Home cooks who fry once or twice a week dislike what comes after: a pan of used oil that has to be carried, strained and bottled. They need a countertop deep fryer that filters its own oil and keeps it in a removable container until next time. Hot oil must never reach that container, and oil must never run out when the container is missing.

One person carries the fryer with the oil in it, and stores it in a kitchen cupboard. A child's tug on the cord must not pull it over. Whatever touches oil, apart from the heater and its controls, comes off without tools for washing. The user should see how much oil is stored. It sells in a mid-price range, at about £110.

| Need | Target or limit |
|---|---|
| Yearly volume | 200,000 |
| Supply | 230 V, BS 1363 socket, 10 A at most |
| Oil in use | 3 L or more |
| Container | takes the whole fill |
| Food per batch | 1 kg or more |
| Set temperature | at least 160 to 180 °C |
| Heating a full fill from 20 to 180 °C | 15 min at most |
| Oil temperature if the control fails | 260 °C at most |
| Oil let into the container | 80 °C at most |
| Emptying, once the oil has cooled | 30 min at most |
| Size in the cupboard, cord off | 320 wide, 440 deep, 380 mm high at most |
| Empty mass | 5.5 kg at most |
| Factory cost | £30 at most |
| Safety | IEC 60335-2-13; food-contact rules |

## Design

## What the oil asks for

I size for 3.5 L, which leaves room above the 3 L asked. At 0.92 kg/L that is 3.2 kg, or 32 N in the bowl.

- **Heat:** 3.2 kg × 2.0 kJ/kg K × 160 K = 1,020 kJ. At 1,700 W that takes 10 minutes, which leaves 5 for losses. The current is 1,700 / 230 = 7.4 A.
- **Carrying:** about 4.6 kg of fryer and 3.2 kg of oil weigh 77 N, or 38 N a handle. I design each for 45 N. A jerk asks for more, and four is a usual factor for carry handles: 4 × 38 = 152 N. Acting up to 25 mm out from the shell, with the two screws 13 mm below the handle's upper edge, that pulls each screw with 152 × 25 / 13 / 2 = 146 N, which 12 mm of thread in PP can hold: 146 N / (π × 4.2 × 12 mm) = 0.9 MPa, where cold PP shears at about 19 MPa and warm PP at a few; the handle itself is to be tested.
- **Food:** 1.2 kg displaces about 1.2 L. Over a bowl of 205 × 278 mm the oil rises 21 mm.

## Where the oil goes

| Choice | Taken | Weighed against it | Why that loses |
|---|---|---|---|
| Container | flat box under the bowl | tank beside or behind | by gravity it fills only up to the bowl's floor, so it saves no height without a pump; a pump clogs with crumbs and eats into £30 |
| Heater | immersed, on a head that lifts out | under the bowl's floor | it would sit where the drain and the plastic box are, and burn crumbs onto the floor |
| Hot-oil lock | bimetal disc in the valve | sensor and solenoid | needs contacts on a bowl that is washed |
| Opening the valve | through a rocker in the box's cover | rod straight from the dial | it could open with no box in place |

The box is 202 × 332 mm inside and 56 mm deep up to its inlet: 3.7 L. Its cover ends 82 mm above the worktop. The bowl's floor lies at 132 mm and its rim at 264.5 mm. The knob on the head brings the height to about 330 mm.

The level mark stands 65.5 mm above the floor, which gives about 3.5 L. Of the 67 mm of wall above it, 46 mm remain for foam after the food's 21 mm.

## One dial, three positions

Upright is for frying. Turned 60° right the dial drains, and 20° left it frees the box. A leaf spring clicks into a notch at each.

Behind the dial sits an eccentric cam. At frying it hangs 4.4 mm below the top of the ribs in the box's cover, to keep the box in a carried fryer. Turned left, it clears the cover by 1 mm.

Turned right, it presses the rocker's nose down by about 8.6 mm. The nose is 31 mm from the pivot and the valve's stem 39 mm, so the far end rises 10 to 11 mm. The first 5 mm close the gap to the stem; the rest lifts the valve. The rocker also unplugs the box's inlet, and its spring shuts that again.

## Two valves in series

The lower valve is a poppet with a cone seal on a 9.5 mm throat. Its spring has a rate of 0.3 N/mm and is compressed 13.5 mm, so it holds the valve shut with 4 N.

Above it, a 25.4 mm snap disc carries a rubber plug. Over 60 °C it presses the plug onto a second seat, whatever the dial says; below 40 °C it lets go. That is what allows a polypropylene box, where hot oil would force me to steel and to a higher cost.

Six 3.2 mm ports give 48 mm² of passage and the plug's 0.8 mm gap about 44 mm². The poppet matches that at about 2.5 mm of lift. A 0.25 mm mesh snaps over the valve's head and lifts out by a tab.

## Heating without burning the crumbs

The 6.7 mm sheath is about 1,353 mm long, of which 165 mm stay cold at each end: 1,700 W / (π × 0.67 × 102.3 cm) = 7.9 W/cm². It lies 10.6 mm above the floor, so crumbs settle in cooler oil, and 3.6 mm under the basket's wires.

The thermostat's bulb lies free in the oil. A hand-reset limiter in series trips at 235 °C; its bulb touches the sheath, so that it also answers to a dry element. Lifting the head opens an interlock. The cord is held by a magnet in a flared pocket 2.5 mm deep, so a sideways tug parts it too.

## Basket and lid

The basket is one folded sheet with slots of 4.5 × 18.5 mm, 59 % open where it is slotted; welded wires carry the load. Its handle folds in under the closed lid, which keeps the fryer within the cupboard's depth. The lid has a glass window, and vents over a steel odour pad.

## Materials and processes at 200,000 a year

| Pieces | Material | Process | What it asks of the shape |
|---|---|---|---|
| Shell | 304, 0.61 mm | pierce, wrap, butt weld | one gauge, holes clear of bends |
| Bowl | 304, 0.61 mm | three draws with an anneal, then a hem | 28 mm corners, 18 mm floor radius, opening walls |
| Lid, lid tray | 304, 0.46 mm | draw, then pierce; hem the lid's rim | webs between vents |
| Basket | 304, 0.46 mm | perforate, fold, weld | plain middle at each end for hinge and hook |
| Base frame, carry handles, box, cover | PP | injection moulding | even walls, draft, cored bosses |
| Rear bracket, cam shaft, grips, lid handle | PA6-GF30 | injection moulding | ribs thinner than walls |
| Head housing and base | PBT-GF30 V0 | injection moulding | side cores for element, switch and inlet |
| Window frame, valve guide | PPS-GF40 | injection moulding | gates on hidden faces |
| Dial, its cap, badge | ABS, plated | injection moulding | cored from behind |
| Valve body | 304 hexagon bar | turn, drill | thread relief, stepped bores |
| Poppet | 304 | cold heading | rolled grooves |
| Valve seal, thermal plug, valve gasket | FKM | pressing; gasket die cut | heads that strip from the mould |
| Handle wire | 301, 3.5 mm | CNC bending | bends of two diameters |
| Valve guard, rocker, hinge plate, element plate, bulb clamp | 304, 1.21 mm; clamp 0.76 mm | stamping | bend radii of one thickness or more |
| Detent spring, filter frame | 301 strip | stamping | bend radii of four thicknesses |
| Stopper, inlet plug | silicone | moulding | undercuts that strip from the mould |

The cost aim decides for PP wherever the oil is cool, for one moulding that is base, feet and front arch, and for a drain without motor or electronics.

Bought parts are the element, thermostat, limiter, switches, lamp, cord set, snap disc, glass, filter pad and mesh, and standard screws, nuts and clips.

## Order of assembly

1. Press the pads into the base frame and screw on the detent spring.
2. Weld the nuts into the shell, screw on the carry handles, and screw the shell to the frame.
3. Fit dial, cam shaft and cap, then the rear bracket.
4. Clamp the valve into the bowl, add poppet, guide, spring and clip, then disc, plug and circlip. Test for leaks.
5. Fit rocker, stopper and gasket to the cover and latch it to the box.
6. Build and wire the head, feed the bulbs out through the element's plate, and close the head.
7. Assemble lid and basket. Put in bowl and filter; with the dial turned left, slide in the box; add head, basket and lid.

## Check against the brief

| Target | Verdict |
|---|---|
| 230 V, 10 A | met: 7.4 A |
| Oil 3 L | met: 3.5 L |
| Container takes the fill | met: 3.7 L |
| Food 1 kg | met for room: the 3.1 L basket takes about 1.2 kg; its hook is to be load tested |
| 160 to 180 °C | met by the thermostat's scale, 150 to 190 °C; not shown for the limiter, which may trip first, as its bulb touches a sheath that I take to reach 230 °C: to be tested, and the bulb moved off the sheath if it does |
| Heating in 15 min | to be tested; 10 min before losses |
| 260 °C if the control fails | to be tested; limiter set at 235 °C |
| Container oil 80 °C | missed if the snap disc breaks, as hot oil could then pass; with a sound disc, which shuts at 60 °C, to be tested |
| Emptying in 30 min | to be tested |
| Filters its own oil | to be tested: it drains through the 0.25 mm mesh, which crumbs may clog |
| 320 × 440 × 380 mm | met: 276 × 385 × 330 mm |
| 5.5 kg | to be weighed; estimated 4.6 kg |
| Washing without tools | missed for the odour pad, which needs a screwdriver; the rest lifts off. The tray that holds it also clamps the glass, so the pad needs a holder of its own that unclips by hand; its room over the folded handle is to be worked out |
| Stored oil visible | partly met: the slot in each side shows levels from about 1.3 L to the full 3.5 L; less doesn't show, and the buyer is still to be asked whether the slot must reach lower. It is 36 mm high: at 26 mm it would end at about 3 L, and the last 0.5 L / (202 × 332 mm) = 7.5 mm would stand above it. The top 0.1 L lies behind the cover's skirt, which may dim the view: to be tested |
| No oil let out without the container | met for opening: the rocker that lifts the valve is in the box's cover, and the cam locks the box while draining; leakage past the shut seal is to be tested |
| Carried with its oil | missed for the box's lock, of which a full box's sag leaves an estimated 1.6 mm; the handles are to be tested at 152 N each |
| 200,000 a year | served by pressing and moulding; tools not costed |
| Tug on the cord | to be tested |
| £30 | not costed; served by gravity drain, PP and standard controls |
| Safety, food contact | to be tested |

Weak spots, all still open but the sheet edges:

- **Valve lift:** play and sag leave an estimated 3 mm, and warm, crept plastic about 1.9 mm. With scatter the worst fryer may reach 1.1 mm and drain slowly. If it then takes over 30 min, the cam must reach further down.
- **Box lock:** a full box sags, and an estimated 1.6 mm of the cam's 4.4 mm overlap is left. The box needs a second catch on the deck, which sags with it; taking it out then asks for one more movement. How a finger frees the catch is to be worked out, as the box lies only 7 mm above the worktop.
- **Shell:** it has no earth wire, only loose contact with the earthed heater through the bowl; two plastic walls separate it from live parts. Whether these count as double insulation is to be checked against IEC 60335-1; if not, the shell needs an earth contact of its own.
- **Valve seal:** its squeeze is small. Should it leak, it needs a softer rubber or a stiffer spring.
- **Snap disc:** its strain needs an endurance test. If it breaks, the plug must still fall shut, or 180 °C oil reaches the PP box once the dial is turned to drain; how is to be worked out.
- **Dial pointer:** it is hollow ABS and must be tried at 2 N m against its stop.
- **Sheet edges:** the rims of bowl and lid, which wet hands grip, have hems 2.5 mm high, at a press step each; polish alone would leave bare edges of 0.61 and 0.46 mm there. The bowl's hem turns inward and the lid's outward, as only 0.5 mm parts the two. All other edges are polished, not hemmed.

Three changes are not in the model below yet: the pad's holder, the box's second catch and a plug that falls shut if the disc breaks. I hold up its release for all three, for the handles' test and for the check of the shell's insulation: handles, catch, disc and shell because someone could be hurt, the pad because the brief asks for it.

design.py (build123d, millimetres) builds the pieces and their assembly, and ends with product, the parts list, where each made piece names the folder of its shop programs. Its other words: bodies: what moves as one, the first standing still; joins: how the copies of a body hold; joints: a tree, each at 0 in the pose drawn; after: joints that move first; holds_by: the pair that keeps a setting, or hand, or load; loose: taken away before the rest moves; stops: copies that meet at the end of a range; followers: pushed along until they touch; springs: their two ends; cables: drawn only; order: each copy with the way it comes from, and how far; show: about six seconds of the product at work; comes_out: pulls right out; bends: pressed aside as the other moves; carries: the load of its use; yearly: how many are made in a year; spec: the ratings, loads, sizes and flows of such a product. Part 1 of 3:

FILE: design.py
"""Countertop deep fryer, 3.5 L, 230 V 1700 W, that filters its oil into a box underneath."""
from math import cos, radians, sin, sqrt, tan

from build123d import *


WALL, DRAFT, LOW_DRAFT = 2.2, 1, 0.6  # mouldings
THIN, SHEET, PLATE, THICK = 0.46, 0.61, 0.76, 1.21  # stainless gauges
HEM = 2.5  # height of the folded rims of bowl and lid
PILOT, CLEAR, BOSS, CUP, CUP_BORE, CUP_FLOOR = 2.3, 3.2, 6.5, 10.5, 7, 2  # seats of ST2.9 and M3 screws
BARB = 0.3  # of snap pegs
SIDES = (-1, 1)

# Shell
WIDTH, DEPTH, CORNER = 220, 350, 25
FRONT, REAR = -DEPTH / 2, DEPTH / 2
SHELL_FOOT, SHELL_REAR_TOP, STEP_Y = 11, 251.5, 95
ARCH_Y, ARCH_Z, ARCH_R = -116, 92, 20  # cut edge behind the front frame
SIGHT_L, SIGHT_H, SIGHT_Y, SIGHT_Z = 144, 36, 3, 47.5  # up to the level of a full fill
TAB_W, TAB_L, TAB_HOLE, NUT_PILOT = 14, 13, 8, 4.5  # tabs for DIN 929 M3 weld nuts
FRONT_TABS = [(s * 45, FRONT + TAB_HOLE) for s in SIDES]
REAR_TABS = [(s * 57, REAR - TAB_HOLE) for s in SIDES]
TABS = [Pos(x, FRONT, ARCH_Z) for x, _ in FRONT_TABS] + [Pos(x, REAR, SHELL_FOOT) * Rot(0, 0, 180) for x, _ in REAR_TABS]
TABS += [Pos(x, REAR, SHELL_REAR_TOP) * Rot(180, 0, 0) for x, _ in REAR_TABS]
MARK_R, MARK_L, MARK_W = 53, 4, 1.5

# Base frame
DECK_W, DECK_FRONT, DECK_REAR, DECK_Z, DECK_EDGE, GUIDE_TOP = 210, -140, 172, 4.5, 6.4, 22
SKIN, LEG_REAR, LEG_FRONT, BAND_LOW, BAND_TOP, COLLAR_Y, COLLAR_TOP = 4, -107, -126, 84, 102, 133, 33
LEDGE_Y, LEDGE_W, LEDGE_ROOT_W, LEDGE_SLOPE, SHELF_Y = -197.5, 124, 160, 14, -161.5
FOOT_W, FOOT_L, FOOT_R, FOOT_X, FOOT_YS, FLARE_R, PAD_H, PAD_SOCKET = 19, 22, 8, 112, (-114, 150), 20.5, 1.5, 7.3
RAIL_X = 95  # next to the deck's walls, so that a full box doesn't sink away from the cam
RAMP_X, RAMP_TIP, RAMP_LOW, RAMP_NOSE = 60, -156, 0.6, 1.2  # ramps that lead the box from the worktop onto the deck
FEET = [(s * FOOT_X, y) for s in SIDES for y in FOOT_YS]

# Carry handles
CARRY_L, CARRY_H, CARRY_BACK, CARRY_Z = 112, 50, 3, 196
CARRY_SCREWS = [(s * 30, 12) for s in SIDES]

# Drain dial
DIAL_Z, BOX_OUT, DRAIN = 107, -20, 60
SETTINGS = (BOX_OUT, 0, DRAIN)
DIAL_R, DIAL_BACK, DIAL_FACE, DIAL_CONE, POINTER_W, POINTER_R = 24, 3.9, 18.5, 10, 13, 49
CHEEK_R, NOSE_R, CAP_D, CAP_SEAT, CAP_GRIP, SPIGOT = 30, 20, 26, 21.8, 2.9, 19
DIAL_WALL, JOURNAL, KEY_D, KEY_FLAT, KEY_END = 2.7, 12, 11.6, 3.5, 10.5
DRUM_R, DRUM_END, FIN_R, FIN_T, NOTCH_R, NOTCH_DEPTH = 11, -1.2, 17, 3.2, 3.9, 0.75
CAM_R, CAM_THROW, CAM_REACH, CAM_BLEND, CAM_FRONT, CAM_BACK = 21, 17, 34.5, 8, -15, -21
DETENT_AT, DETENT_W, DETENT_KNEE, DETENT_RISE = (-33, -165.5), 8, 1.2, 4.75
DETENT_FREE = 3  # degrees that its root is bent higher than it sits: 1.5 mm and 9 N at the nose

# Bowl
RIM_W, RIM_FRONT, RIM_REAR, RIM_R, RIM_Z, RIM_LOW, FLANGE = 225, -180, 118, 29, 264.5, 252.5, 10
FLOOR_Z, FLOOR_R, BOWL_R, BOWL_DRAFT, LEVEL_Z, LEVEL_STEP = 132, 18, 28, 1, 197.5, 0.8
VALVE_Y, SUMP_DEPTH, SUMP_R, SUMP_TOP_R, SEAT_R, SEAT_DEPTH = -87, 14, 21, 36, 44, 1.5
BOWL_KEY_W, BOWL_KEY_TOP = 24, 260.5  # a notch in the rear of the rim; back to front, the bowl stands proud on the bracket's lug
FILTER_D, FILTER_RIM, FILTER_HUB, SPOKE_W, FILTER_TAB_W, FILTER_TAB_H, MESH_T = 78, 6, 18, 5, 16, 11, 0.3
FINGER_W, FINGER_L, FINGER_LEAN, FINGER_R = 4, 5.4, 25, 1.9

# Drain valve: a thermostatic plug above and the dial's poppet below, in series; from the floor of the sump
VALVE_D, VALVE_PITCH, VALVE_NUT, SPOUT_D, THREAD_START, THREAD_END, VALVE_END = 20, 1.5, 10, 17.8, -4.15, -14, -21.5  # M20 x 1.5, for an ISO 8675 nut
VALVE_HEX, HEX_TOP, VALVE_TOP, VALVE_GASKET, GASKET_T, GASKET_STOP, PILOT_END = 31.75, 7, 11.5, 1.2, 1.5, 23, -1.5
BEAD_D, BEAD_Z, BEAD_NECK = 31, 9.3, 30.2  # the filter snaps over it
BIMETAL_D, BIMETAL_T, BIMETAL_DOME, BIMETAL_HOLE, BIMETAL_Z = 25.4, 0.3, 0.75, 3, 7.5  # 1 inch snap disc, drawn cold; hot, it is dished down
RING_GROOVE, RING_GROOVE_W, RING_T, RING_Z = 27.2, 1.3, 1.2, 8  # DIN 472 26
HEAT_ROOM, HEAT_SEAT, HEAT_GAP, HEAT_PLUG_D, PORT_D, PORT_Z = 23.5, 3, 0.8, 18.5, 3.2, 4.9
POPPET_ROOM, VALVE_SEAT, THROAT, SHOULDER, CHAMBER = 15.5, -6.5, 9.5, -8.5, 15
SEAL_T, SEAL_GRIP, POPPET_D, POPPET_T, STEM_D, STEM_END, CLIP_Z = 2.5, 1.9, 12.5, 2, 4, -32, -27.3
VALVE_LIFT = 6  # up to its stop; the dial's stroke has overtravel for the play and the give of frame and box
GUIDE_GAP, GUIDE_T, GUIDE_FIN, WASHER_T = 2, 1.5, 12, 0.8
GUARD_X, GUARD_L, GUARD_END = 27, 30, STEM_END - 1
POPPET_Z = VALVE_SEAT + (POPPET_D - THROAT) / 2  # the seal's 45 degree cone is pressed onto the throat's edge
SPRING_SEAT, GUIDE_END = SHOULDER - GUIDE_GAP - GUIDE_T, CLIP_Z + WASHER_T + VALVE_LIFT
# 4.1 N shut and 6 N open, so that opening the valve doesn't lift the bowl
VALVE_SPRING = dict(wire=0.6, outer=8.8, active_coils=7, free_length=28, fitted_length=SPRING_SEAT - CLIP_Z - WASHER_T)
GUIDE_HUB = VALVE_SPRING["outer"] + 0.2

# Oil box, sized inward from the skirt of its cover
COVER_W, COVER_FRONT, COVER_REAR, COVER_R, COVER_LOW, COVER_TOP, BOX_WALL = 216.4, -181, 166, 28, 61, 82, 2
BOX_Z, BOX_TOP, BOX_FLANGE, BOX_RIM, BOX_INSET, BOX_EDGE, BOX_STOP = 7.2, 78.4, 72, 2.5, 5.4, 4, 159.8
FOAM_T = 2.4  # closed-cell silicone sponge, squeezed by a third
GRIP_Y, GRIP_LOW, BADGE_L, BADGE_H, BADGE_Z = -196, 55, 94, 23, 68.5
BADGE_PEGS, PEG_D, PEG_SLOT, PEG_GRIP = [(s * 30, 0) for s in SIDES], 18, 18.6, BOX_WALL + 0.2
WELL_W, WELL_FRONT, WELL_REAR, WELL_Z, INLET_Y, INLET_D = 52, -166, -62, 67, -105, 18  # the air leaves round the inlet
RIB_LOW, RIB_T, LIP_INSET = 54, 1.7, 8.6  # two cross ribs that carry the well, and the lip inside the gasket
HOOK, HOOK_W, LATCH_W, LATCH_SLIT, LATCH_LOW, LATCH_YS = 0.8, 14, 28, 2, 56, (-30, 112)
LATCHES = [Pos(s * (COVER_W / 2 - BOX_RIM), y) * Rot(0, 0, 90 - 90 * s) for s in SIDES for y in LATCH_YS]  # on tabs that a finger pulls out
LATCHES += [Pos(0, COVER_REAR - BOX_RIM) * Rot(0, 0, 90)]  # keeps the gasket squeezed beside the pouring corner
BACKING_GAP, BACKING_L, BACKING_LOW = 0.3, 12, 64  # ribs inside the box's wall, which keep its flange on each latch
HOOKS = LATCHES + [Pos(s * 45, COVER_FRONT + BOX_RIM) * Rot(0, 0, -90) for s in SIDES]  # the front pair unhooks as the cover tilts
POUR_AT, POUR_D, POUR_RECESS, POUR_RECESS_L, POUR_Z = (COVER_R - COVER_W / 2, COVER_REAR - COVER_R), 24, 33, 80, 78  # in the rear left corner
BEAK_R, STOPPER_T, FLAP_W, FLAP_L = 34, 2, 16, 38
PIVOT_Y, PIVOT_Z, ROCKER_TOP, ROCKER_W, EAR_X, SPRING_ARM = -126, 72, 7.3, 16, 11, -16
NOSE_W, PAD_ARM, PAD_L, PAD_RISE, PAD_SLOPE = 6, 35, 16, 2.6, 13  # the rocker's pad lies level while it lifts the stem
SPRING_PEG, PEG_H = 4.4, 0.6
ROCKER_SPRING = dict(wire=0.5, outer=6, active_coils=6, free_length=16, fitted_length=PIVOT_Z + ROCKER_TOP - THICK - WELL_Z)

# Lid; what lies on it is sized from its sloping top
LID_GAP, LID_LOW, DOME_INSET, DOME_SLOPE, SHOULDER_R, LID_Z, LID_TILT = 1, 260, 6.5, 14, 12, 286.5, 1.7
VENT_L, VENT_W, VENT_PITCH, VENT_ROW, VENT_Y, VENT_ROWS = 11, 3.2, 15, 8.8, 5, 10
NOTCH_W, NOTCH_END, TUBE_NOTCH_W, TUBE_NOTCH_END = 7, -157, 34, 92
FRAME_W, FRAME_FRONT, FRAME_REAR, FRAME_R, FRAME_T, FRAME_LAP = 147, -148, -5, 16, 2.5, 3.5
WINDOW_W, WINDOW_FRONT, WINDOW_REAR, WINDOW_R, GLASS_LAP, GLASS_T = 116, -130, -55, 8, 5, 4
BOW_L, BOW_W, BOW_H, BOW_T, BOW_R, BOW_Y = 143, 22, 31, 10, 22, -34
BOW_SCREWS = [(s * (BOW_L - BOW_T) / 2, BOW_Y) for s in SIDES]
FRAME_SCREWS = [(s * 45, -140.5) for s in SIDES]
TRAY_W, TRAY_FRONT, TRAY_REAR, TRAY_R, TRAY_RIM, TRAY_Z = 172, -154.5, 90, 20, 5, -5.6

# Basket, from the middle of its underside
BASKET_W, BASKET_L, BASKET_H, BASKET_Y, BASKET_Z = 168, 234, 80, -33, 156
SLOT_W, SLOT_L, SLOT_WEB = 4.5, 18.5, 2  # narrower than a chip
FLOOR_SLOTS, SIDE_SLOTS, END_SLOTS = (24, 11), (34, 3), (8, 3)  # columns and rows
ROD, ROD_R, CRADLE_Y = 3, 4.5, 66
HINGE_IN, HINGE_Z, HINGE_W, LATCH_Z, FOLD = 7.5, 55, 49, 81, 139.5  # folded, the grip lies under the closed lid
LATCH_LIP, LATCH_POCKET, STUB = 2.25, 0.7, 9  # each lip covers its leg, which the load seats in a pocket
HINGE_Y = -BASKET_L / 2 + HINGE_IN
# Basket handle
WIRE, WIRE_R, LEG_X, NECK_X, KNEE_Y, KNEE_Z, KNEE_R, RAKE, NECK_L, HAIRPIN = 3.5, 7, 16, 7, -128, 147, 16, 6.5, 72, 84
GRIP_L, GRIP_W, GRIP_H, GUARD_W, GUARD_H, GRIP_SCREWS = 112, 28, 19, 38, 26, [(0, -26), (0, -HAIRPIN + WIRE_R)]

# Rear bracket and control head; the head is sized from the middle of its underside
BRACKET_LAP, BRACKET_TIP, BRACKET_LOW, HEAD_Z = 5, 87, 249, 259.5
HEAD_W, HEAD_D, HEAD_Y, HEAD_H, HEAD_SLOPE, HEAD_DRAFT, HEAD_FRONT_R, HEAD_REAR_R, HEAD_EDGE = 137, 59, 156, 56, 26, 2.5, 8, 19, 6
PLUG_W, PLUG_FRONT, PLUG_REAR, PLUG_H, SOCKET_H = 90, -25, 11, 36, 40
SOCKET_DRAIN, SOCKET_DRAINS = 10, [(x, 4) for x in (-36, 0, 36)]
HEAD_SCREWS, COLUMN_H = [(s * 57, -18.5) for s in SIDES], 32
KNOB_GAP, KNOB_AT, KNOB_D, KNOB_BAR, KNOB_H, LAMP_AT, DISC_AT = 0.4, (33, -7), 38, 9, 12, (35, 17.5), (-26, -6)
SHAFT_D, SHAFT_FLAT, SHAFT_END, STAT_PITCH = 6, 1.6, 9.5, 28  # 6 mm flatted thermostat shaft
SWITCH_Y, SWITCH_Z = 1, 12.5
INLET_X, INLET_Z = -20, 16  # cord inlet at the back, clear of the thermostat's terminals
INLET_FACE, INLET_FLOOR, INLET_FLARE, MAGNET_D = 1.5, -1, 30, 8  # shallow and flared, so that a tug any way parts the cord
CUTOUT_X, CUTOUT_Y, CUTOUT_PITCH = 21, -7, 26  # limiter to the right, interlock to the left
BUTTON_D, BUTTON_L, BUTTON_TRAVEL, BUTTON_OUT = 3.6, 8, 1.5, 1  # of the limiter and the interlock
TUBE, TUBE_R, TUBE_X, TUBE_Z, FLANGE_W, FLANGE_H, FLANGE_SCREW = 6.7, 14, 9, 22.5, 60, 22, 24
DROP_Y, LOOP_Z, LOOP_X, LOOP_INNER_X, LOOP_FRONT, LOOP_INNER_Y = -59, -113.5, 51, 20, -298, -91
CLAMP_Y, BULB_D, BULB_L, BULB_Z = -186, 5, 70, 1.6
BULB_XS = (sqrt(((TUBE + BULB_D) / 2) ** 2 - BULB_Z ** 2) - LOOP_INNER_X, 8)  # the limiter's bulb lies against the sheath, the thermostat's in the oil

# Where the groups sit
DIAL = Plane.XZ.location * Pos(0, DIAL_Z, -FRONT)
CARRY = [Rot(0, 0, 90 * s) * Plane.XZ.location * Pos(0, CARRY_Z, WIDTH / 2) for s in SIDES]
VALVE = Pos(0, VALVE_Y, FLOOR_Z - SUMP_DEPTH)
FILTER = Pos(0, VALVE_Y, FLOOR_Z - SEAT_DEPTH)
ROCKER = Pos(0, PIVOT_Y, PIVOT_Z)
BADGE = Pos(0, GRIP_Y, GRIP_LOW) * Rot(90 - DRAFT, 0, 0) * Pos(0, BADGE_Z - GRIP_LOW)
LID = Pos(0, 0, LID_Z) * Rot(LID_TILT, 0, 0)
BASKET = Pos(0, BASKET_Y, BASKET_Z)
GRIP = Pos(0, KNEE_Y, KNEE_Z) * Rot(-RAKE, 0, 0) * Pos(0, -NECK_L)
HEAD = Pos(0, HEAD_Y, HEAD_Z)
PANEL = Pos(0, 0, HEAD_H) * Rot(HEAD_SLOPE, 0, 0)
KNOB = PANEL * Pos(*KNOB_AT)
LAMP = PANEL * Pos(*LAMP_AT)
HEATER = Pos(0, -HEAD_D / 2) * Rot(90 - HEAD_DRAFT, 0, 0) * Pos(0, TUBE_Z)
SWITCH = Pos(-HEAD_W / 2, SWITCH_Y) * Rot(0, 0, -90) * Rot(90 - HEAD_DRAFT, 0, 0) * Pos(0, SWITCH_Z)
INLET = Pos(INLET_X, HEAD_D / 2) * Rot(0, 0, 180) * Rot(90 - HEAD_DRAFT, 0, 0) * Pos(0, INLET_Z)
LIMITER, INTERLOCK = (Pos(x, CUTOUT_Y, WALL - PLUG_H) for x in (CUTOUT_X, -CUTOUT_X))
FLIP = Rot(180, 0, 0)
CUT = Mode.SUBTRACT


# Features that many pieces share

def outline(*corners):
    """A sketch through corners (x, y) or (x, y, radius), anticlockwise."""
    with BuildSketch() as s:
        Polygon(*[c[:2] for c in corners], align=None)
        for x, y, r in (c for c in corners if len(c) == 3):
            fillet(s.vertices().sort_by_distance((x, y, 0))[0], r)
    return s.sketch


def plan(w, y0, y1, r=0, x=0):
    """A rectangle, w wide and from y0 to y1, with round corners."""
    return outline(*[(x + s * w / 2, y, r)[:3 if r else 2] for s, y in ((-1, y0), (1, y0), (1, y1), (-1, y1))])


def prism(sketch, z0, z1, lean=DRAFT):
    """The sketch at z0, extruded to z1 and narrowing by its draft angle."""
    with BuildPart() as p:
        extrude(sketch, abs(z1 - z0), dir=(0, 0, 1))
        if lean:
            draft(p.faces().filter_by(Plane.XY, reverse=True), Plane.XY, lean)
    return Pos(0, 0, z0) * (p.part if z1 > z0 else p.part.mirror(Plane.XY))


def block(w, y0, y1, r, z0, z1, lean=DRAFT, x=0):
    return prism(plan(w, y0, y1, r, x), z0, z1, lean)


def pegs(d, z0, z1, points=((0, 0),), lean=LOW_DRAFT):
    """Round bosses or holes, d across at z0."""
    return [Pos(*at) * prism(Face(Wire.make_circle(d / 2)), z0, z1, lean) for at in points]


def across(sketch, plane, width):
    """The sketch on an upright plane, extruded to both sides."""
    return plane.location * prism(sketch, -width / 2, width / 2, 0)


def turned(*corners):
    """A piece revolved about z from corners (r, z) or (r, z, radius)."""
    with BuildPart() as p:
        with BuildSketch(Plane.XZ):
            add(outline(*corners))
        revolve()
    return p.part


def ring(outer, bore, z0, z1):
    return turned((bore / 2, z0), (outer / 2, z0), (outer / 2, z1), (bore / 2, z1))


def band(t, r, *points):
    """The section of bent sheet along its middle line, with inner radius r."""
    with BuildSketch() as s:
        with BuildLine() as line:
            Polyline(*points)
            fillet([line.vertices().sort_by_distance(at)[0] for at in points[1:-1]], r + t / 2)
        trace(line_width=t)
    return s.sketch


def route(r, half):
    """The middle line of a bent wire whose left half mirrors the right; a point's fourth number is its own radius."""
    points = half + [(-p[0], *p[1:]) for p in reversed(half)]
    with BuildLine() as line:
        FilletPolyline(*[p[:3] for p in points], radius=[p[3] if len(p) > 3 else r for p in points[1:-1]])
    return line.wire()


def rod(d, path):
    with BuildPart() as p:
        with BuildSketch(Plane(path @ 0, z_dir=path % 0)):
            Circle(d / 2)
        sweep(path=path)
    return p.part


def snap_peg(d, grip, land):
    """A hollow peg under z = 0 whose ring barb snaps behind a wall, grip thick, with a hole of d."""
    r, end = d / 2, -grip - land - 1.4
    return turned((r - 1.3, 0), (r - 1.2, end), (r - 0.2, end), (r + BARB, -grip - land), (r + BARB, -grip), (r - 0.05, -grip), (r - 0.05, 0))


def rim_at(part, z):
    return part.edges().filter_by(lambda e: abs((e @ 0).Z - z) + abs((e @ 0.5).Z - z) < 0.01)


def clock(r, clockwise):
    """A place at an angle from straight up."""
    return Rot(0, 0, -clockwise) * Pos(0, r)

# Body

def make_shell():
    mid = SHEET / 2
    tab = across(band(SHEET, 1, (mid, 4), (mid, mid), (TAB_L, mid)), Plane.YZ, TAB_W)
    with BuildPart() as p:
        with BuildSketch(Plane.XY.offset(SHELL_FOOT)):
            RectangleRounded(WIDTH, DEPTH, CORNER)
            offset(amount=-SHEET, mode=CUT)
            add(plan(0.1, 0, DEPTH), mode=CUT)  # butt-welded rear seam
        extrude(amount=RIM_Z - SHEET - SHELL_FOOT)
        with BuildSketch(Plane.YZ):
            add(outline((-DEPTH, 0), (ARCH_Y, 0), (ARCH_Y, ARCH_Z, ARCH_R), (-DEPTH, ARCH_Z)))
            add(outline((STEP_Y, SHELL_REAR_TOP, 2), (DEPTH, SHELL_REAR_TOP), (DEPTH, RIM_Z), (STEP_Y, RIM_Z)))
            with Locations((SIGHT_Y, SIGHT_Z)):
                SlotOverall(SIGHT_L, SIGHT_H)
        extrude(amount=WIDTH, both=True, mode=CUT)
        add([at * Plane.XZ.location * block(TAB_W + 3, -1, 2.5, 0, -1, 1, 0) for at in TABS], mode=CUT)
        add([at * tab for at in TABS])
        add([at * hole for at in TABS for hole in pegs(NUT_PILOT, -1, 1, [(0, TAB_HOLE)], 0)], mode=CUT)
        add([at * hole for at in CARRY for hole in pegs(4.5, -1, 1, CARRY_SCREWS, 0)], mode=CUT)
        add([DIAL * hole for hole in pegs(JOURNAL + 4, -1, 1, lean=0)], mode=CUT)
        add([DIAL * clock(MARK_R, a) * block(MARK_W, -MARK_L / 2, MARK_L / 2, 0, -0.2, 1, 0) for a in SETTINGS], mode=CUT)
    return p.part


def deck(inset):
    with BuildPart() as p:
        add(block(DECK_W - 2 * inset, DECK_FRONT - 40, DECK_REAR - inset, 20 - inset, SHELL_FOOT, DECK_Z + inset, LOW_DRAFT))
        fillet(rim_at(p, DECK_Z + inset), DECK_EDGE - inset)
    return p.part


def foot(y, inset):
    """A right-hand foot, which flares out from the shell; with an inset, its hollow."""
    shape = plan(FOOT_W - 2 * inset, y - FOOT_L / 2 + inset, y + FOOT_L / 2 - inset, FOOT_R - inset, FOOT_X)
    with BuildPart() as p:
        if inset:
            add(prism(shape, PAD_H, GUIDE_TOP))
        else:
            add([prism(shape, SHELL_FOOT, COLLAR_TOP), prism(shape, SHELL_FOOT, PAD_H)])
        add(block(WIDTH + 0.5 + 2 * inset, FRONT - inset - 0.25, REAR + inset + 0.25, CORNER + inset + 0.25, COLLAR_TOP + 1, SHELL_FOOT - inset, 0.5), mode=CUT)
        with Locations((WIDTH / 2 + SKIN + FLARE_R - 0.6, y, COLLAR_TOP)):
            Cylinder(FLARE_R + inset, 2 * FOOT_L, rotation=(90, 0, 0), mode=CUT)
    return p.part

def feet(inset):
    right = [foot(y, inset) for y in FOOT_YS]
    return right + [part.mirror(Plane.YZ) for part in right]


def ramps():
    slope = outline((RAMP_TIP, RAMP_LOW), (DECK_FRONT + 8, RAMP_LOW), (DECK_FRONT + 8, BOX_Z - 0.2), (DECK_FRONT - 2, BOX_Z - 0.2), (RAMP_TIP, RAMP_NOSE))
    with BuildPart() as p:
        add(across(slope, Plane.YZ, WIDTH))
        add(Part() + [block(WALL, RAMP_TIP, DECK_FRONT + 8, 0, RAMP_NOSE, z, x=s * RAMP_X) for s in SIDES for z in (0, BOX_Z)], mode=Mode.INTERSECT)
    return p.part


def box_opening():
    return across(outline((-DEPTH, 0), (LEG_FRONT + 0.8, 0), (LEG_FRONT, BAND_LOW, 14), (-DEPTH, BAND_LOW)), Plane.YZ, 2 * WIDTH)


def dial_arch(r, y0, y1):
    """A wall from y0 to y1 that rises from the band and rounds over the dial's axis."""
    with BuildSketch() as s:
        with Locations((0, DIAL_Z)):
            Circle(r)
        add(outline((-r - 0.4, BAND_LOW), (r + 0.4, BAND_LOW), (r, DIAL_Z), (-r, DIAL_Z)))
    return Pos(0, (y0 + y1) / 2) * across(s.sketch, Plane.XZ, y1 - y0)


def front_bay(front, inset=0):
    """The plan of the ledge and of the grip under it."""
    root, nose, y = LEDGE_ROOT_W / 2 - 1.5 * inset, LEDGE_W / 2 - inset / 2, front + inset
    return outline((-nose, y, 10 - inset), (nose, y, 10 - inset), (root, FRONT - 2), (-root, FRONT - 2))


def ledge(inset):
    with BuildPart() as p:
        add(prism(front_bay(LEDGE_Y, inset), BAND_LOW, BAND_TOP + 1, LOW_DRAFT))
        split(bisect_by=Plane(Pos(0, FRONT - 2, BAND_TOP - 0.2 - inset) * Rot(LEDGE_SLOPE, 0, 0)), keep=Keep.BOTTOM)
    return p.part


def make_base():
    skin = block(WIDTH + 2 * SKIN, FRONT - SKIN, REAR + SKIN, CORNER + SKIN, SHELL_FOOT, DIAL_Z + CHEEK_R + 1, 0.55)
    shell_room = block(WIDTH + 2.5, FRONT - 1.25, REAR + 1.25, CORNER + 1.25, DIAL_Z + CHEEK_R + 2, SHELL_FOOT, 0.55)
    legs = outline((-DEPTH, SHELL_FOOT), (LEG_REAR + 15, SHELL_FOOT), (LEG_REAR + 14.9, SHELL_FOOT + 2), (LEG_REAR + 0.4, SHELL_FOOT + 4, 12),
                   (LEG_REAR - 0.4, BAND_TOP, 28), (-DEPTH, BAND_TOP))
    collars = outline((COLLAR_Y - 0.4, SHELL_FOOT), (DEPTH, SHELL_FOOT), (DEPTH, COLLAR_TOP), (COLLAR_Y, COLLAR_TOP, 4))
    with BuildPart() as frame:
        add([across(legs, Plane.YZ, 2 * WIDTH), across(collars, Plane.YZ, 2 * WIDTH), dial_arch(CHEEK_R, FRONT - 5, FRONT)])
        add(skin, mode=Mode.INTERSECT)
        add([shell_room, box_opening(), block(WIDTH - 2 * CORNER, 0, DEPTH, 0, COLLAR_TOP + 1, 0)], mode=CUT)
    with BuildPart() as shelf:
        add(block(WIDTH + 3, FRONT - 1.5, 0, CORNER + 1.5, BAND_LOW, BAND_LOW + WALL, 0))
        split(bisect_by=Plane.XZ.offset(-SHELF_Y))
    with BuildPart() as nose:
        add(dial_arch(NOSE_R, LEDGE_Y - 1, LEDGE_Y + 6))
        add(prism(front_bay(LEDGE_Y), BAND_LOW, DIAL_Z + CHEEK_R, LOW_DRAFT), mode=Mode.INTERSECT)
    with BuildPart() as hollows:
        add(ledge(WALL))
        add([skin, block(2 * (DIAL_R + 1 + WALL), LEDGE_Y, FRONT, 0, BAND_TOP + 1, BAND_LOW - 1, LOW_DRAFT)], mode=CUT)
    with BuildPart() as p:
        add(deck(0))
        split(bisect_by=Plane.XZ.offset(-DECK_FRONT), keep=Keep.BOTTOM)
        add([frame.part] + feet(0))
        add([deck(WALL)] + feet(WALL), mode=CUT)
        # guides, rails and end stop of the oil box, and ribs behind the shell's edge
        for s in SIDES:
            add(block(WALL - 0.2, LEG_FRONT + 4, COLLAR_Y, 0, SHELL_FOOT, GUIDE_TOP, LOW_DRAFT, s * (DECK_W - WALL) / 2))
            add(block(WALL, DECK_FRONT + 2, BOX_STOP - 4, 0, DECK_Z + 1, BOX_Z, x=s * RAIL_X))
            add([block(5, y - 0.8, y + 0.8, 0, SHELL_FOOT, GUIDE_TOP - 2, x=s * (WIDTH / 2 - 3.3)) for y in (-30, 50)])
        add(ramps())
        add(block(90, BOX_STOP - 0.2, BOX_STOP + WALL - 0.2, 0, DECK_Z + 1, GUIDE_TOP, LOW_DRAFT))
        add([shelf.part, ledge(0), nose.part] + pegs(5.5, DECK_Z, RAMP_LOW))  # the stub takes the sprue
        add(hollows.part, mode=CUT)
        add(block(2 * DIAL_R + 2, FRONT - DIAL_FACE - 0.8, FRONT - DIAL_BACK + 0.9, 0, DIAL_Z + CHEEK_R - 7, BAND_LOW - 1, 0.5), mode=CUT)
        add(dial_bore(), mode=CUT)
        # the dial's two stops and the rib that spreads their load, the detent's boss with its web, and the screw cups
        add([block(8, FRONT + 1.3, FRONT + 4.9, 0, BAND_LOW + 1, DIAL_Z - FIN_T / 2, LOW_DRAFT, s * (FIN_R - 0.5)) for s in SIDES])
        add(block(68, FRONT + 1.6, FRONT + 3.6, 0, BAND_LOW + 1, ARCH_Z - 0.5, LOW_DRAFT))
        add(block(8, DETENT_AT[1] - 1, DETENT_AT[1] + 1, 0, BAND_LOW + 1, ARCH_Z - 0.5, LOW_DRAFT, DETENT_AT[0] - 5))
        add(pegs(BOSS + 0.5, BAND_LOW + 1, ARCH_Z, [DETENT_AT]) + pegs(CUP, BAND_LOW + 1, ARCH_Z, FRONT_TABS) + pegs(CUP, DECK_Z + 2, SHELL_FOOT, REAR_TABS))
        add(pegs(PILOT, ARCH_Z, BAND_LOW + 1.3, [DETENT_AT]), mode=CUT)
        for points, low, top in ((FRONT_TABS, BAND_LOW, ARCH_Z), (REAR_TABS, DECK_Z, SHELL_FOOT)):
            add(pegs(CUP_BORE, low, top - CUP_FLOOR, points) + pegs(CLEAR, top - CUP_FLOOR, top, points), mode=CUT)
    return p.part


def dial_bore():
    return DIAL * turned((0, 0), (JOURNAL / 2 + 0.15, 0), (JOURNAL / 2 + 0.25, DIAL_FACE), (SPIGOT / 2, DIAL_FACE), (SPIGOT / 2, CAP_SEAT),
                         (CAP_D / 2 + 0.2, CAP_SEAT), (CAP_D / 2 + 0.4, CAP_SEAT + 10), (0, CAP_SEAT + 10))


def make_pad():
    inset = WALL - 0.3  # tight in the foot's socket
    with BuildPart() as p:
        add(block(FOOT_W - 2, 1 - FOOT_L / 2, FOOT_L / 2 - 1, FOOT_R - 1, PAD_H, 0, 10))
        add(block(FOOT_W - 2 * inset, inset - FOOT_L / 2, FOOT_L / 2 - inset, FOOT_R - inset, PAD_H, PAD_SOCKET))
        add(block(FOOT_W - 9, 4.5 - FOOT_L / 2, FOOT_L / 2 - 4.5, 3.5, PAD_SOCKET, PAD_H + 1, 3), mode=CUT)
    return p.part


def hood(inset):
    """The carry handle's hood, a quarter of a capsule on a short skirt."""
    r, half = CARRY_H / 2 - inset, CARRY_L / 2 - inset
    with BuildPart() as p:
        with BuildSketch(Plane.XY.offset(CARRY_BACK)):
            SlotOverall(2 * half, 2 * r)
            split(bisect_by=Plane.XZ, keep=Keep.BOTTOM)
        revolve(axis=Axis((0, 0, CARRY_BACK), (1, 0, 0)), revolution_arc=90)
        with BuildSketch():
            SlotOverall(2 * half, 2 * r)
        extrude(amount=CARRY_BACK)
    return p.part


HOOD_LIP = Plane((0, 1, 0), z_dir=(0, 1, -tan(radians(2))))


def make_carry_handle():
    with BuildPart() as bosses:
        add(pegs(9, CARRY_H / 2, 0, CARRY_SCREWS))
        add(hood(1.5), mode=Mode.INTERSECT)
    with BuildPart() as p:
        add(hood(0))
        add(hood(CARRY_BACK), mode=CUT)
        split(bisect_by=HOOD_LIP)
        with BuildPart():  # the back plate, which keeps fingers off the shell
            with BuildSketch():
                SlotOverall(CARRY_L, CARRY_H)
            extrude(amount=CARRY_BACK)
            split(bisect_by=HOOD_LIP, keep=Keep.BOTTOM)
        add(bosses.part)
        add(pegs(3.5, 0, 21.5, CARRY_SCREWS), mode=CUT)
    return p.part


def rim(grow, z0, z1, lean=0):
    """The outline of the bowl's rim, grown all round."""
    return block(RIM_W + 2 * grow, RIM_FRONT - grow, RIM_REAR + grow, RIM_R + grow, z0, z1, lean)


def hem(grow, t, z):
    """The lower edge of a rim, folded flat: two sheets thick and round below."""
    with BuildPart() as p:
        add(rim(grow, z, z + HEM))
        add(rim(grow - 2 * t, z, z + HEM), mode=CUT)
        fillet(rim_at(p, z), 0.8 * t)
    return p.part


def bracket_cap(inset):
    lap = BRACKET_LAP - inset
    with BuildPart() as p:
        add(block(WIDTH + 2 * lap, BRACKET_TIP - 60, REAR + lap - 2, CORNER + lap, BRACKET_LOW, HEAD_Z - inset))
        fillet(rim_at(p, HEAD_Z - inset), 3 - inset)
    return p.part


def plug(grow, z0, z1):
    """The foot of the head, grown all round."""
    return block(PLUG_W + 2 * grow, PLUG_FRONT - grow, PLUG_REAR + grow, 6 + grow, z0, z1, LOW_DRAFT)


def make_bracket():
    pin = [(-CUTOUT_X, HEAD_Y + CUTOUT_Y)]
    with BuildPart() as p:
        add(bracket_cap(0))
        add(bracket_cap(WALL), mode=CUT)
        add([rim(0.3, BRACKET_LOW - 1, HEAD_Z + 1, LOW_DRAFT), block(2 * WIDTH, 0, BRACKET_TIP + 0.2, 0, HEAD_Z + 1, BRACKET_LOW - 1)], mode=CUT)
        # socket, interlock pin, screw cups and ribs that stand on the shell
        add([HEAD * plug(0.3 + WALL, -1, -SOCKET_H - WALL)] + pegs(CUP, HEAD_Z - 1, SHELL_REAR_TOP, REAR_TABS))
        add([block(8, y - 0.8, y + 0.8, 0, HEAD_Z - 2, SHELL_REAR_TOP, x=s * (WIDTH / 2 - 0.5)) for s in SIDES for y in (122, 146)])
        add([HEAD * plug(0.3, 0, -SOCKET_H)] + pegs(CUP_BORE, HEAD_Z, SHELL_REAR_TOP + CUP_FLOOR, REAR_TABS), mode=CUT)
        add(pegs(CLEAR, SHELL_REAR_TOP + CUP_FLOOR, SHELL_REAR_TOP, REAR_TABS), mode=CUT)
        add(pegs(3.5, HEAD_Z - SOCKET_H, HEAD_Z - PLUG_H + WALL - BUTTON_OUT, pin))
        # the socket's drains, and the lug that keys the bowl
        add([HEAD * hole for hole in pegs(SOCKET_DRAIN, -SOCKET_H, -SOCKET_H - WALL, SOCKET_DRAINS)], mode=CUT)
        add(block(BOWL_KEY_W - 8, RIM_REAR - 6, RIM_REAR + 2, 1, HEAD_Z - WALL, HEAD_Z))
    return p.part


# Drain dial, along its axis from the front of the shell

def keyed(d, flat, z0, z1, lean=LOW_DRAFT, flats=1):
    with BuildSketch() as s:
        Circle(d / 2)
        with PolarLocations(0, flats):
            add(plan(d, flat, d), mode=CUT)
    return prism(s.sketch, z0, z1, lean)


def dial_body(inset):
    top = DIAL_FACE - inset
    with BuildPart() as p:
        add(pegs(2 * (DIAL_R - inset), DIAL_BACK, top, lean=DIAL_CONE))
        add(block(POINTER_W - 2 * inset, 0, POINTER_R - inset, 5.5 - inset, DIAL_BACK, top, 3))
        if not inset:
            fillet(p.faces().sort_by(Axis.Z)[-1].edges(), 1.2)
    return p.part


def make_dial():
    with BuildPart() as p:
        add(dial_body(0))
        add(dial_body(DIAL_WALL), mode=CUT)
        add(pegs(SPIGOT + 5, DIAL_FACE - 1, KEY_END) + pegs(KEY_D + 4, KEY_END, DIAL_BACK))
        add(pegs(SPIGOT + 2 * BARB + 0.4, DIAL_FACE, KEY_END + CUP_FLOOR) + pegs(CLEAR, KEY_END, KEY_END + CUP_FLOOR), mode=CUT)
        add(keyed(KEY_D + 0.2, KEY_FLAT + 0.1, DIAL_BACK, KEY_END, flats=2), mode=CUT)
    return p.part


def make_dial_cap():
    """Snaps into the frame's nose; its barb is the dial's front bearing."""
    with BuildPart() as p:
        add(turned((0, 0), (CAP_D / 2, 0), (CAP_D / 2 - 0.1, 1.5, 0.8), (0, 1.5)))
        add(snap_peg(SPIGOT, CAP_GRIP, 2))
    return p.part


CAM_CENTRE = [(CAM_THROW * sin(radians(DRAIN)), -CAM_THROW * cos(radians(DRAIN)))]  # straight down when draining


def cam_plan(inset):
    """An eccentric that still locks a full box while the fryer is carried, cut back to a dwell that holds the valve open."""
    with BuildSketch() as s:
        with Locations(*CAM_CENTRE):
            Circle(CAM_R - inset)
        Circle(CAM_REACH - inset, mode=Mode.INTERSECT)
        fillet(s.vertices().filter_by(lambda v: abs(Vector(v).length - CAM_REACH + inset) < 0.01 and v.Y), CAM_BLEND - inset)
    return s.sketch


def make_cam_shaft():
    fin = block(FIN_T + 0.2, DRUM_R - 2, FIN_R, 0, CAM_FRONT, DRUM_END, LOW_DRAFT)
    with BuildPart() as p:
        add(prism(cam_plan(0), CAM_FRONT, CAM_BACK, LOW_DRAFT))
        add(prism(cam_plan(WALL), CAM_BACK, CAM_FRONT - WALL, LOW_DRAFT), mode=CUT)
        add(pegs(2 * DRUM_R + 0.2, CAM_FRONT, DRUM_END) + pegs(2 * DRUM_R + 0.2, CAM_FRONT, CAM_BACK) + pegs(JOURNAL, DRUM_END, DIAL_BACK - 0.2))
        add([keyed(KEY_D, KEY_FLAT, DIAL_BACK - 0.2, KEY_END, flats=2), clock(0, 90 - DRAIN) * fin, clock(0, -90 - BOX_OUT) * fin])
        add([clock(DRUM_R + NOTCH_R - NOTCH_DEPTH, 180 - a) * n for a in SETTINGS for n in pegs(2 * NOTCH_R + 0.2, DRUM_END, CAM_FRONT)], mode=CUT)
        add(pegs(2 * (DRUM_R - WALL), CAM_BACK, DRUM_END - WALL) + pegs(JOURNAL - 2 * WALL, DRUM_END - WALL, 0) + pegs(PILOT, KEY_END, 1.5), mode=CUT)
    return p.part


def make_detent():
    nose, mid = -DETENT_AT[0], PLATE / 2
    leaf = band(PLATE, 3.1, (-4.5, mid), (5, mid), (nose - 5, mid + DETENT_KNEE), (nose, mid + DETENT_RISE), (nose + 5, mid + DETENT_KNEE))
    with BuildPart() as p:
        add(across(leaf, Plane.XZ, DETENT_W))
        Hole(CLEAR / 2)
    return p.part


# Bowl and drain valve

def bowl_form(t):
    """What lies under the bowl's sheet, grown by t."""
    out, top, floor = SHEET - t, RIM_Z - SHEET + t, FLOOR_Z - SHEET + t
    lean = tan(radians(BOWL_DRAFT)) * (top - LEVEL_Z)

    def wall(inset, z0, z1, lean):
        inset -= out
        return block(RIM_W - 2 * (FLANGE + inset), RIM_FRONT + FLANGE + inset, RIM_REAR - FLANGE - inset, BOWL_R - inset, z0, z1, lean)

    step = LEVEL_STEP / tan(radians(15))  # the oil level mark
    sump = turned((0, -SUMP_DEPTH - out), (SUMP_R + out / 3, -SUMP_DEPTH - out, 2.5 + out), (SUMP_TOP_R + out / 3, -SEAT_DEPTH - out, 3 - out),
                  (SEAT_R - 2 + out / 3, -SEAT_DEPTH - out, 2 + out), (SEAT_R + 1 + out / 3, -out, 2.5 - out), (SEAT_R + 3, -out), (SEAT_R + 3, 1), (0, 1))
    with BuildPart() as p:
        add(rim(-out, FLOOR_Z - 40, top))
        add([wall(0, top, LEVEL_Z, BOWL_DRAFT), wall(lean, LEVEL_Z, LEVEL_Z - step, 15), wall(lean + LEVEL_STEP, LEVEL_Z - step, floor, BOWL_DRAFT)], mode=CUT)
        flange = p.faces().sort_by(Axis.Z)[-1]
        inner, outer = flange.inner_wires()[0].edges(), flange.outer_wire().edges()
        fillet(inner, 3 + t)
        fillet(p.faces().sort_by(Axis.Z)[-1].outer_wire().edges(), 1.8 + t)
        fillet(rim_at(p, floor), FLOOR_R + out)
        add(Pos(0, VALVE_Y, FLOOR_Z) * sump, mode=CUT)
    return p.part


def bowl_key():
    return plan(BOWL_KEY_W, RIM_LOW - 5, BOWL_KEY_TOP, 2)


def make_bowl():
    with BuildPart() as p:
        add(bowl_form(SHEET))
        add(bowl_form(0), mode=CUT)
        with BuildPart(mode=CUT):
            add([rim(1, 0, RIM_LOW + HEM)])
            add(rim(-3, FLOOR_Z - 20, RIM_LOW + HEM), mode=CUT)
        add(hem(0, SHEET, RIM_LOW))  # turned inward
        add([VALVE * hole for hole in pegs(VALVE_D + 0.2, -2, 2, lean=0)], mode=CUT)
        add(Pos(0, RIM_REAR) * across(bowl_key(), Plane.XZ, 4), mode=CUT)
    return p.part


def make_filter_frame():
    """Three fingers spring from its hub over the bead of the valve's head; the tab lifts it out."""
    r, mid, tip = FILTER_D / 2, THIN / 2, BEAD_NECK / 2 + 0.25
    knee = tip + FINGER_L * sin(radians(FINGER_LEAN))
    finger = band(THIN, FINGER_R, (0, mid), (knee, mid), (tip, mid - FINGER_L * cos(radians(FINGER_LEAN))))
    tab = band(THIN, FINGER_R, (3 - r, mid), (-r - 3, mid), (-r - 3, FILTER_TAB_H))
    with BuildPart() as p:
        with BuildSketch():
            Circle(r)
            Circle(r - FILTER_RIM, mode=CUT)
            Circle(FILTER_HUB / 2)
            with PolarLocations(0, 3):
                add(plan(SPOKE_W, 1 - r, 0))
        extrude(amount=THIN)
        add(across(tab, Plane.YZ, FILTER_TAB_W))
        fillet(rim_at(p, FILTER_TAB_H).filter_by(Axis.Y), 4)
        with PolarLocations(0, 3):
            add(across(finger, Plane.YZ, FINGER_W))
    return p.part

VALVE_SHANK = [(SPOUT_D / 2 - 0.3, VALVE_END), (SPOUT_D / 2, VALVE_END + 0.3), (SPOUT_D / 2, THREAD_END - 1.1), (VALVE_D / 2, THREAD_END),
               (VALVE_D / 2, THREAD_START), (SPOUT_D / 2, THREAD_START), (SPOUT_D / 2, PILOT_END), (VALVE_D / 2, PILOT_END),
               (VALVE_D / 2, 0), (GASKET_STOP / 2, 0), (GASKET_STOP / 2, VALVE_GASKET)]
VALVE_BEAD = [(BEAD_NECK / 2, HEX_TOP), (BEAD_NECK / 2, HEX_TOP + 1), (BEAD_D / 2, BEAD_Z), (BEAD_D / 2 - 1.3, VALVE_TOP)]
VALVE_BORES = [(BIMETAL_D + 0.2, BIMETAL_Z), (HEAT_ROOM, HEAT_SEAT), (POPPET_ROOM, VALVE_SEAT), (THROAT, SHOULDER), (CHAMBER, VALVE_END)]  # and where each ends
PORTS = [Rot(0, 0, a) * Pos(0, VALVE_HEX / 2, PORT_Z) * Rot(90, 0, 0) for a in range(0, 360, 60)]


def make_valve_body():
    """Its hexagon is held while the nut is tightened; the pilot centres it, and a metal shoulder sets the gasket's squeeze."""
    with BuildPart() as p:
        add(turned((0, VALVE_END), *VALVE_SHANK, (BEAD_NECK / 2, VALVE_GASKET), *VALVE_BEAD, (0, VALVE_TOP)))
        with BuildSketch(Plane.XY.offset(VALVE_GASKET)):
            RegularPolygon(VALVE_HEX / 2, 6, major_radius=False)
        extrude(amount=HEX_TOP - VALVE_GASKET)
        for (d, low), top in zip(VALVE_BORES, [VALVE_TOP] + [z for _, z in VALVE_BORES]):
            add(pegs(d, low, top, lean=0), mode=CUT)
        add(pegs(RING_GROOVE, RING_Z, RING_Z + RING_GROOVE_W, lean=0), mode=CUT)
        add([at * pegs(PORT_D, -1, 5, lean=0)[0] for at in PORTS], mode=CUT)
    return p.part


def make_thermal_plug():
    """Buttoned into the bimetal disc, which presses its lip onto the seat while the oil is hot."""
    r, lip, neck = HEAT_PLUG_D / 2, HEAT_SEAT + HEAT_GAP, BIMETAL_Z + BIMETAL_DOME
    stud, head = BIMETAL_HOLE / 2, neck + BIMETAL_T
    return turned((0, lip + 0.5), (r - 1, lip + 0.5), (r - 0.7, lip), (r - 0.3, lip), (r, lip + 0.5), (r, lip + 1.7), (3, neck), (stud, neck),
                  (stud, head), (stud + 0.7, head), (stud + 0.7, head + 0.4), (1.2, head + 1.5), (0, head + 1.5))


def make_valve_guard():
    """The lifted bowl stands on its legs, which reach past the stem."""
    mid = -SHEET - THICK / 2
    with BuildPart() as p:
        add(across(band(THICK, 2, (-GUARD_X, GUARD_END), (-GUARD_X, mid), (GUARD_X, mid), (GUARD_X, GUARD_END)), Plane.XZ, GUARD_L))
        fillet(rim_at(p, GUARD_END).filter_by(Axis.X), 4)
        Hole((VALVE_D + 0.2) / 2)
    return p.part

def poppet_profile():
    stem = STEM_D / 2
    return [(0, STEM_END), (stem - 0.5, STEM_END), (stem, STEM_END + 0.8), (stem, POPPET_Z), (POPPET_D / 2, POPPET_Z),
            (POPPET_D / 2, POPPET_Z + POPPET_T - 0.5), (POPPET_D / 2 - 0.5, POPPET_Z + POPPET_T), (0, POPPET_Z + POPPET_T)]


CLIP_GROOVE, CLIP_T = 3.2, 0.6  # DIN 6799 3.2
STEM_GROOVES = [(CLIP_Z - CLIP_T, CLIP_Z + 0.05), (POPPET_Z - SEAL_GRIP, POPPET_Z)]  # for the clip and the seal


def make_poppet():
    with BuildPart() as p:
        add(turned(*poppet_profile()))
        add([ring(STEM_D + 1, CLIP_GROOVE, *groove) for groove in STEM_GROOVES], mode=CUT)
    return p.part


def make_valve_guide():
    """Guides the stem, seats the spring and limits the lift; the oil passes between its three fins."""
    top = SHOULDER - GUIDE_GAP
    inner, outer = GUIDE_HUB / 2 + 0.5, CHAMBER / 2 + 0.05
    fin = [block(1.6, inner, outer, 0, top, z, LOW_DRAFT) for z in (SHOULDER, SHOULDER - GUIDE_FIN)] + [block(1.6, 2, outer, 0, top, SPRING_SEAT, LOW_DRAFT)]
    with BuildPart() as p:
        with PolarLocations(0, 3):
            add(fin)
        add(pegs(GUIDE_HUB, top, SPRING_SEAT) + pegs(6.8, SPRING_SEAT, GUIDE_END))
        add(pegs(STEM_D + 0.4, top, GUIDE_END), mode=CUT)
    return p.part


def make_valve_seal():
    bore, r, step = CLIP_GROOVE / 2 - 0.1, POPPET_D / 2, SEAL_T - SEAL_GRIP
    return turned((bore, step), (STEM_D / 2, step), (STEM_D / 2, 0), (r - SEAL_T + 0.4, 0), (r, SEAL_T - 0.4), (r, SEAL_T), (bore, SEAL_T))


def make_valve_gasket():
    return ring(VALVE_HEX - 1.75, GASKET_STOP - 0.4, 0, GASKET_T)


def make_spring(sizes):
    return ring(sizes["outer"], sizes["outer"] - 2 * sizes["wire"], 0, sizes["fitted_length"])


# Oil box

def cover_plan(inset):
    return plan(COVER_W - 2 * inset, COVER_FRONT + inset, COVER_REAR - inset, COVER_R - inset)


def box_plan(wall):
    inset = BOX_INSET + wall
    x, front, rear, r = COVER_W / 2 - inset, COVER_FRONT + inset, COVER_REAR - inset, COVER_R - inset
    return outline((-x, front, r), (-68, front, 30 + wall), (-38, front - 1.8, 30 - wall), (38, front - 1.8, 30 - wall), (68, front, 30 + wall),
                   (x, front, r), (x, rear, r), (-x, rear, r))


def box_body(wall, top):
    with BuildPart() as p:
        add(prism(box_plan(wall), top, BOX_Z + wall))
        fillet(rim_at(p, BOX_Z + wall), BOX_EDGE - wall)
    return p.part


def make_box():
    """The cover latches under its flange; above that, the wall tapers to a narrow sealing edge."""
    with BuildPart() as p:
        add([box_body(0, BOX_FLANGE), prism(cover_plan(BOX_RIM), BOX_FLANGE, BOX_FLANGE - BOX_WALL), prism(box_plan(0), BOX_FLANGE, BOX_TOP, 6)])
        add(box_body(BOX_WALL, BOX_TOP), mode=CUT)
    return p.part


def well(grow):
    return block(WELL_W + 2 * grow, WELL_FRONT - grow, WELL_REAR + grow, 6 + grow, COVER_TOP, WELL_Z - grow)


def hook_windows():
    """Over each of the cover's snap hooks."""
    return [at * block(1.5, -HOOK_W / 2 - 1, HOOK_W / 2 + 1, 0, COVER_TOP, BOX_FLANGE - BOX_WALL, LOW_DRAFT, 0.55 - HOOK) for at in HOOKS]


def latch_slits():
    """Free the latch tabs from the skirt."""
    middles = [s * (LATCH_W + LATCH_SLIT) / 2 for s in SIDES]
    return [at * block(5, y - LATCH_SLIT / 2, y + LATCH_SLIT / 2, 0, COVER_LOW, BOX_TOP - 1, x=BOX_RIM - 1) for at in LATCHES for y in middles]


def backing_rib():
    """Stands inside the box's wall, behind a latch; its slope leads a bowed wall out onto the hook."""
    x, under, catch = BOX_RIM - BOX_INSET - BOX_WALL - BACKING_GAP, COVER_TOP - BOX_WALL, BOX_FLANGE - BOX_WALL
    side = outline((x - BACKING_L, under), (x - 4, BACKING_LOW), (x - 2.5, BACKING_LOW), (x, catch), (x, under))
    with BuildPart() as p:
        add(block(BACKING_L, -RIB_T / 2, RIB_T / 2, 0, under, BACKING_LOW, LOW_DRAFT, x - BACKING_L / 2))
        add(across(side, Plane.XZ, LATCH_W), mode=Mode.INTERSECT)
    return p.part


def pour_recess(grow):
    """Takes the stopper, its flap and a fingertip."""
    with BuildSketch() as s:
        with Locations((POUR_AT[0] + (POUR_RECESS_L - POUR_RECESS) / 2, POUR_AT[1])):
            SlotOverall(POUR_RECESS_L + 2 * grow, POUR_RECESS + 2 * grow)
    return prism(s.sketch, COVER_TOP, POUR_Z - grow)


POUR = Pos(*POUR_AT) * Rot(0, 0, 45)


def beak_corner():
    """The corner under the pouring lip, where the skirt's draft runs the other way."""
    return POUR * block(28, 0, BEAK_R + 5, 0, COVER_TOP - BOX_WALL, COVER_LOW, LOW_DRAFT)


def badge_holes():
    """The round hole places the badge; the slot keeps it level and takes up the scatter of its pegs' pitch."""
    with BuildSketch() as s:
        with Locations(BADGE_PEGS[0]):
            Circle(PEG_D / 2)
        with Locations(BADGE_PEGS[1]):
            SlotOverall(PEG_SLOT, PEG_D)
    return [Plane.XZ.location * Pos(0, BADGE_Z) * prism(hole, 10 - GRIP_Y, -GRIP_Y - 4, 0) for hole in s.faces()]
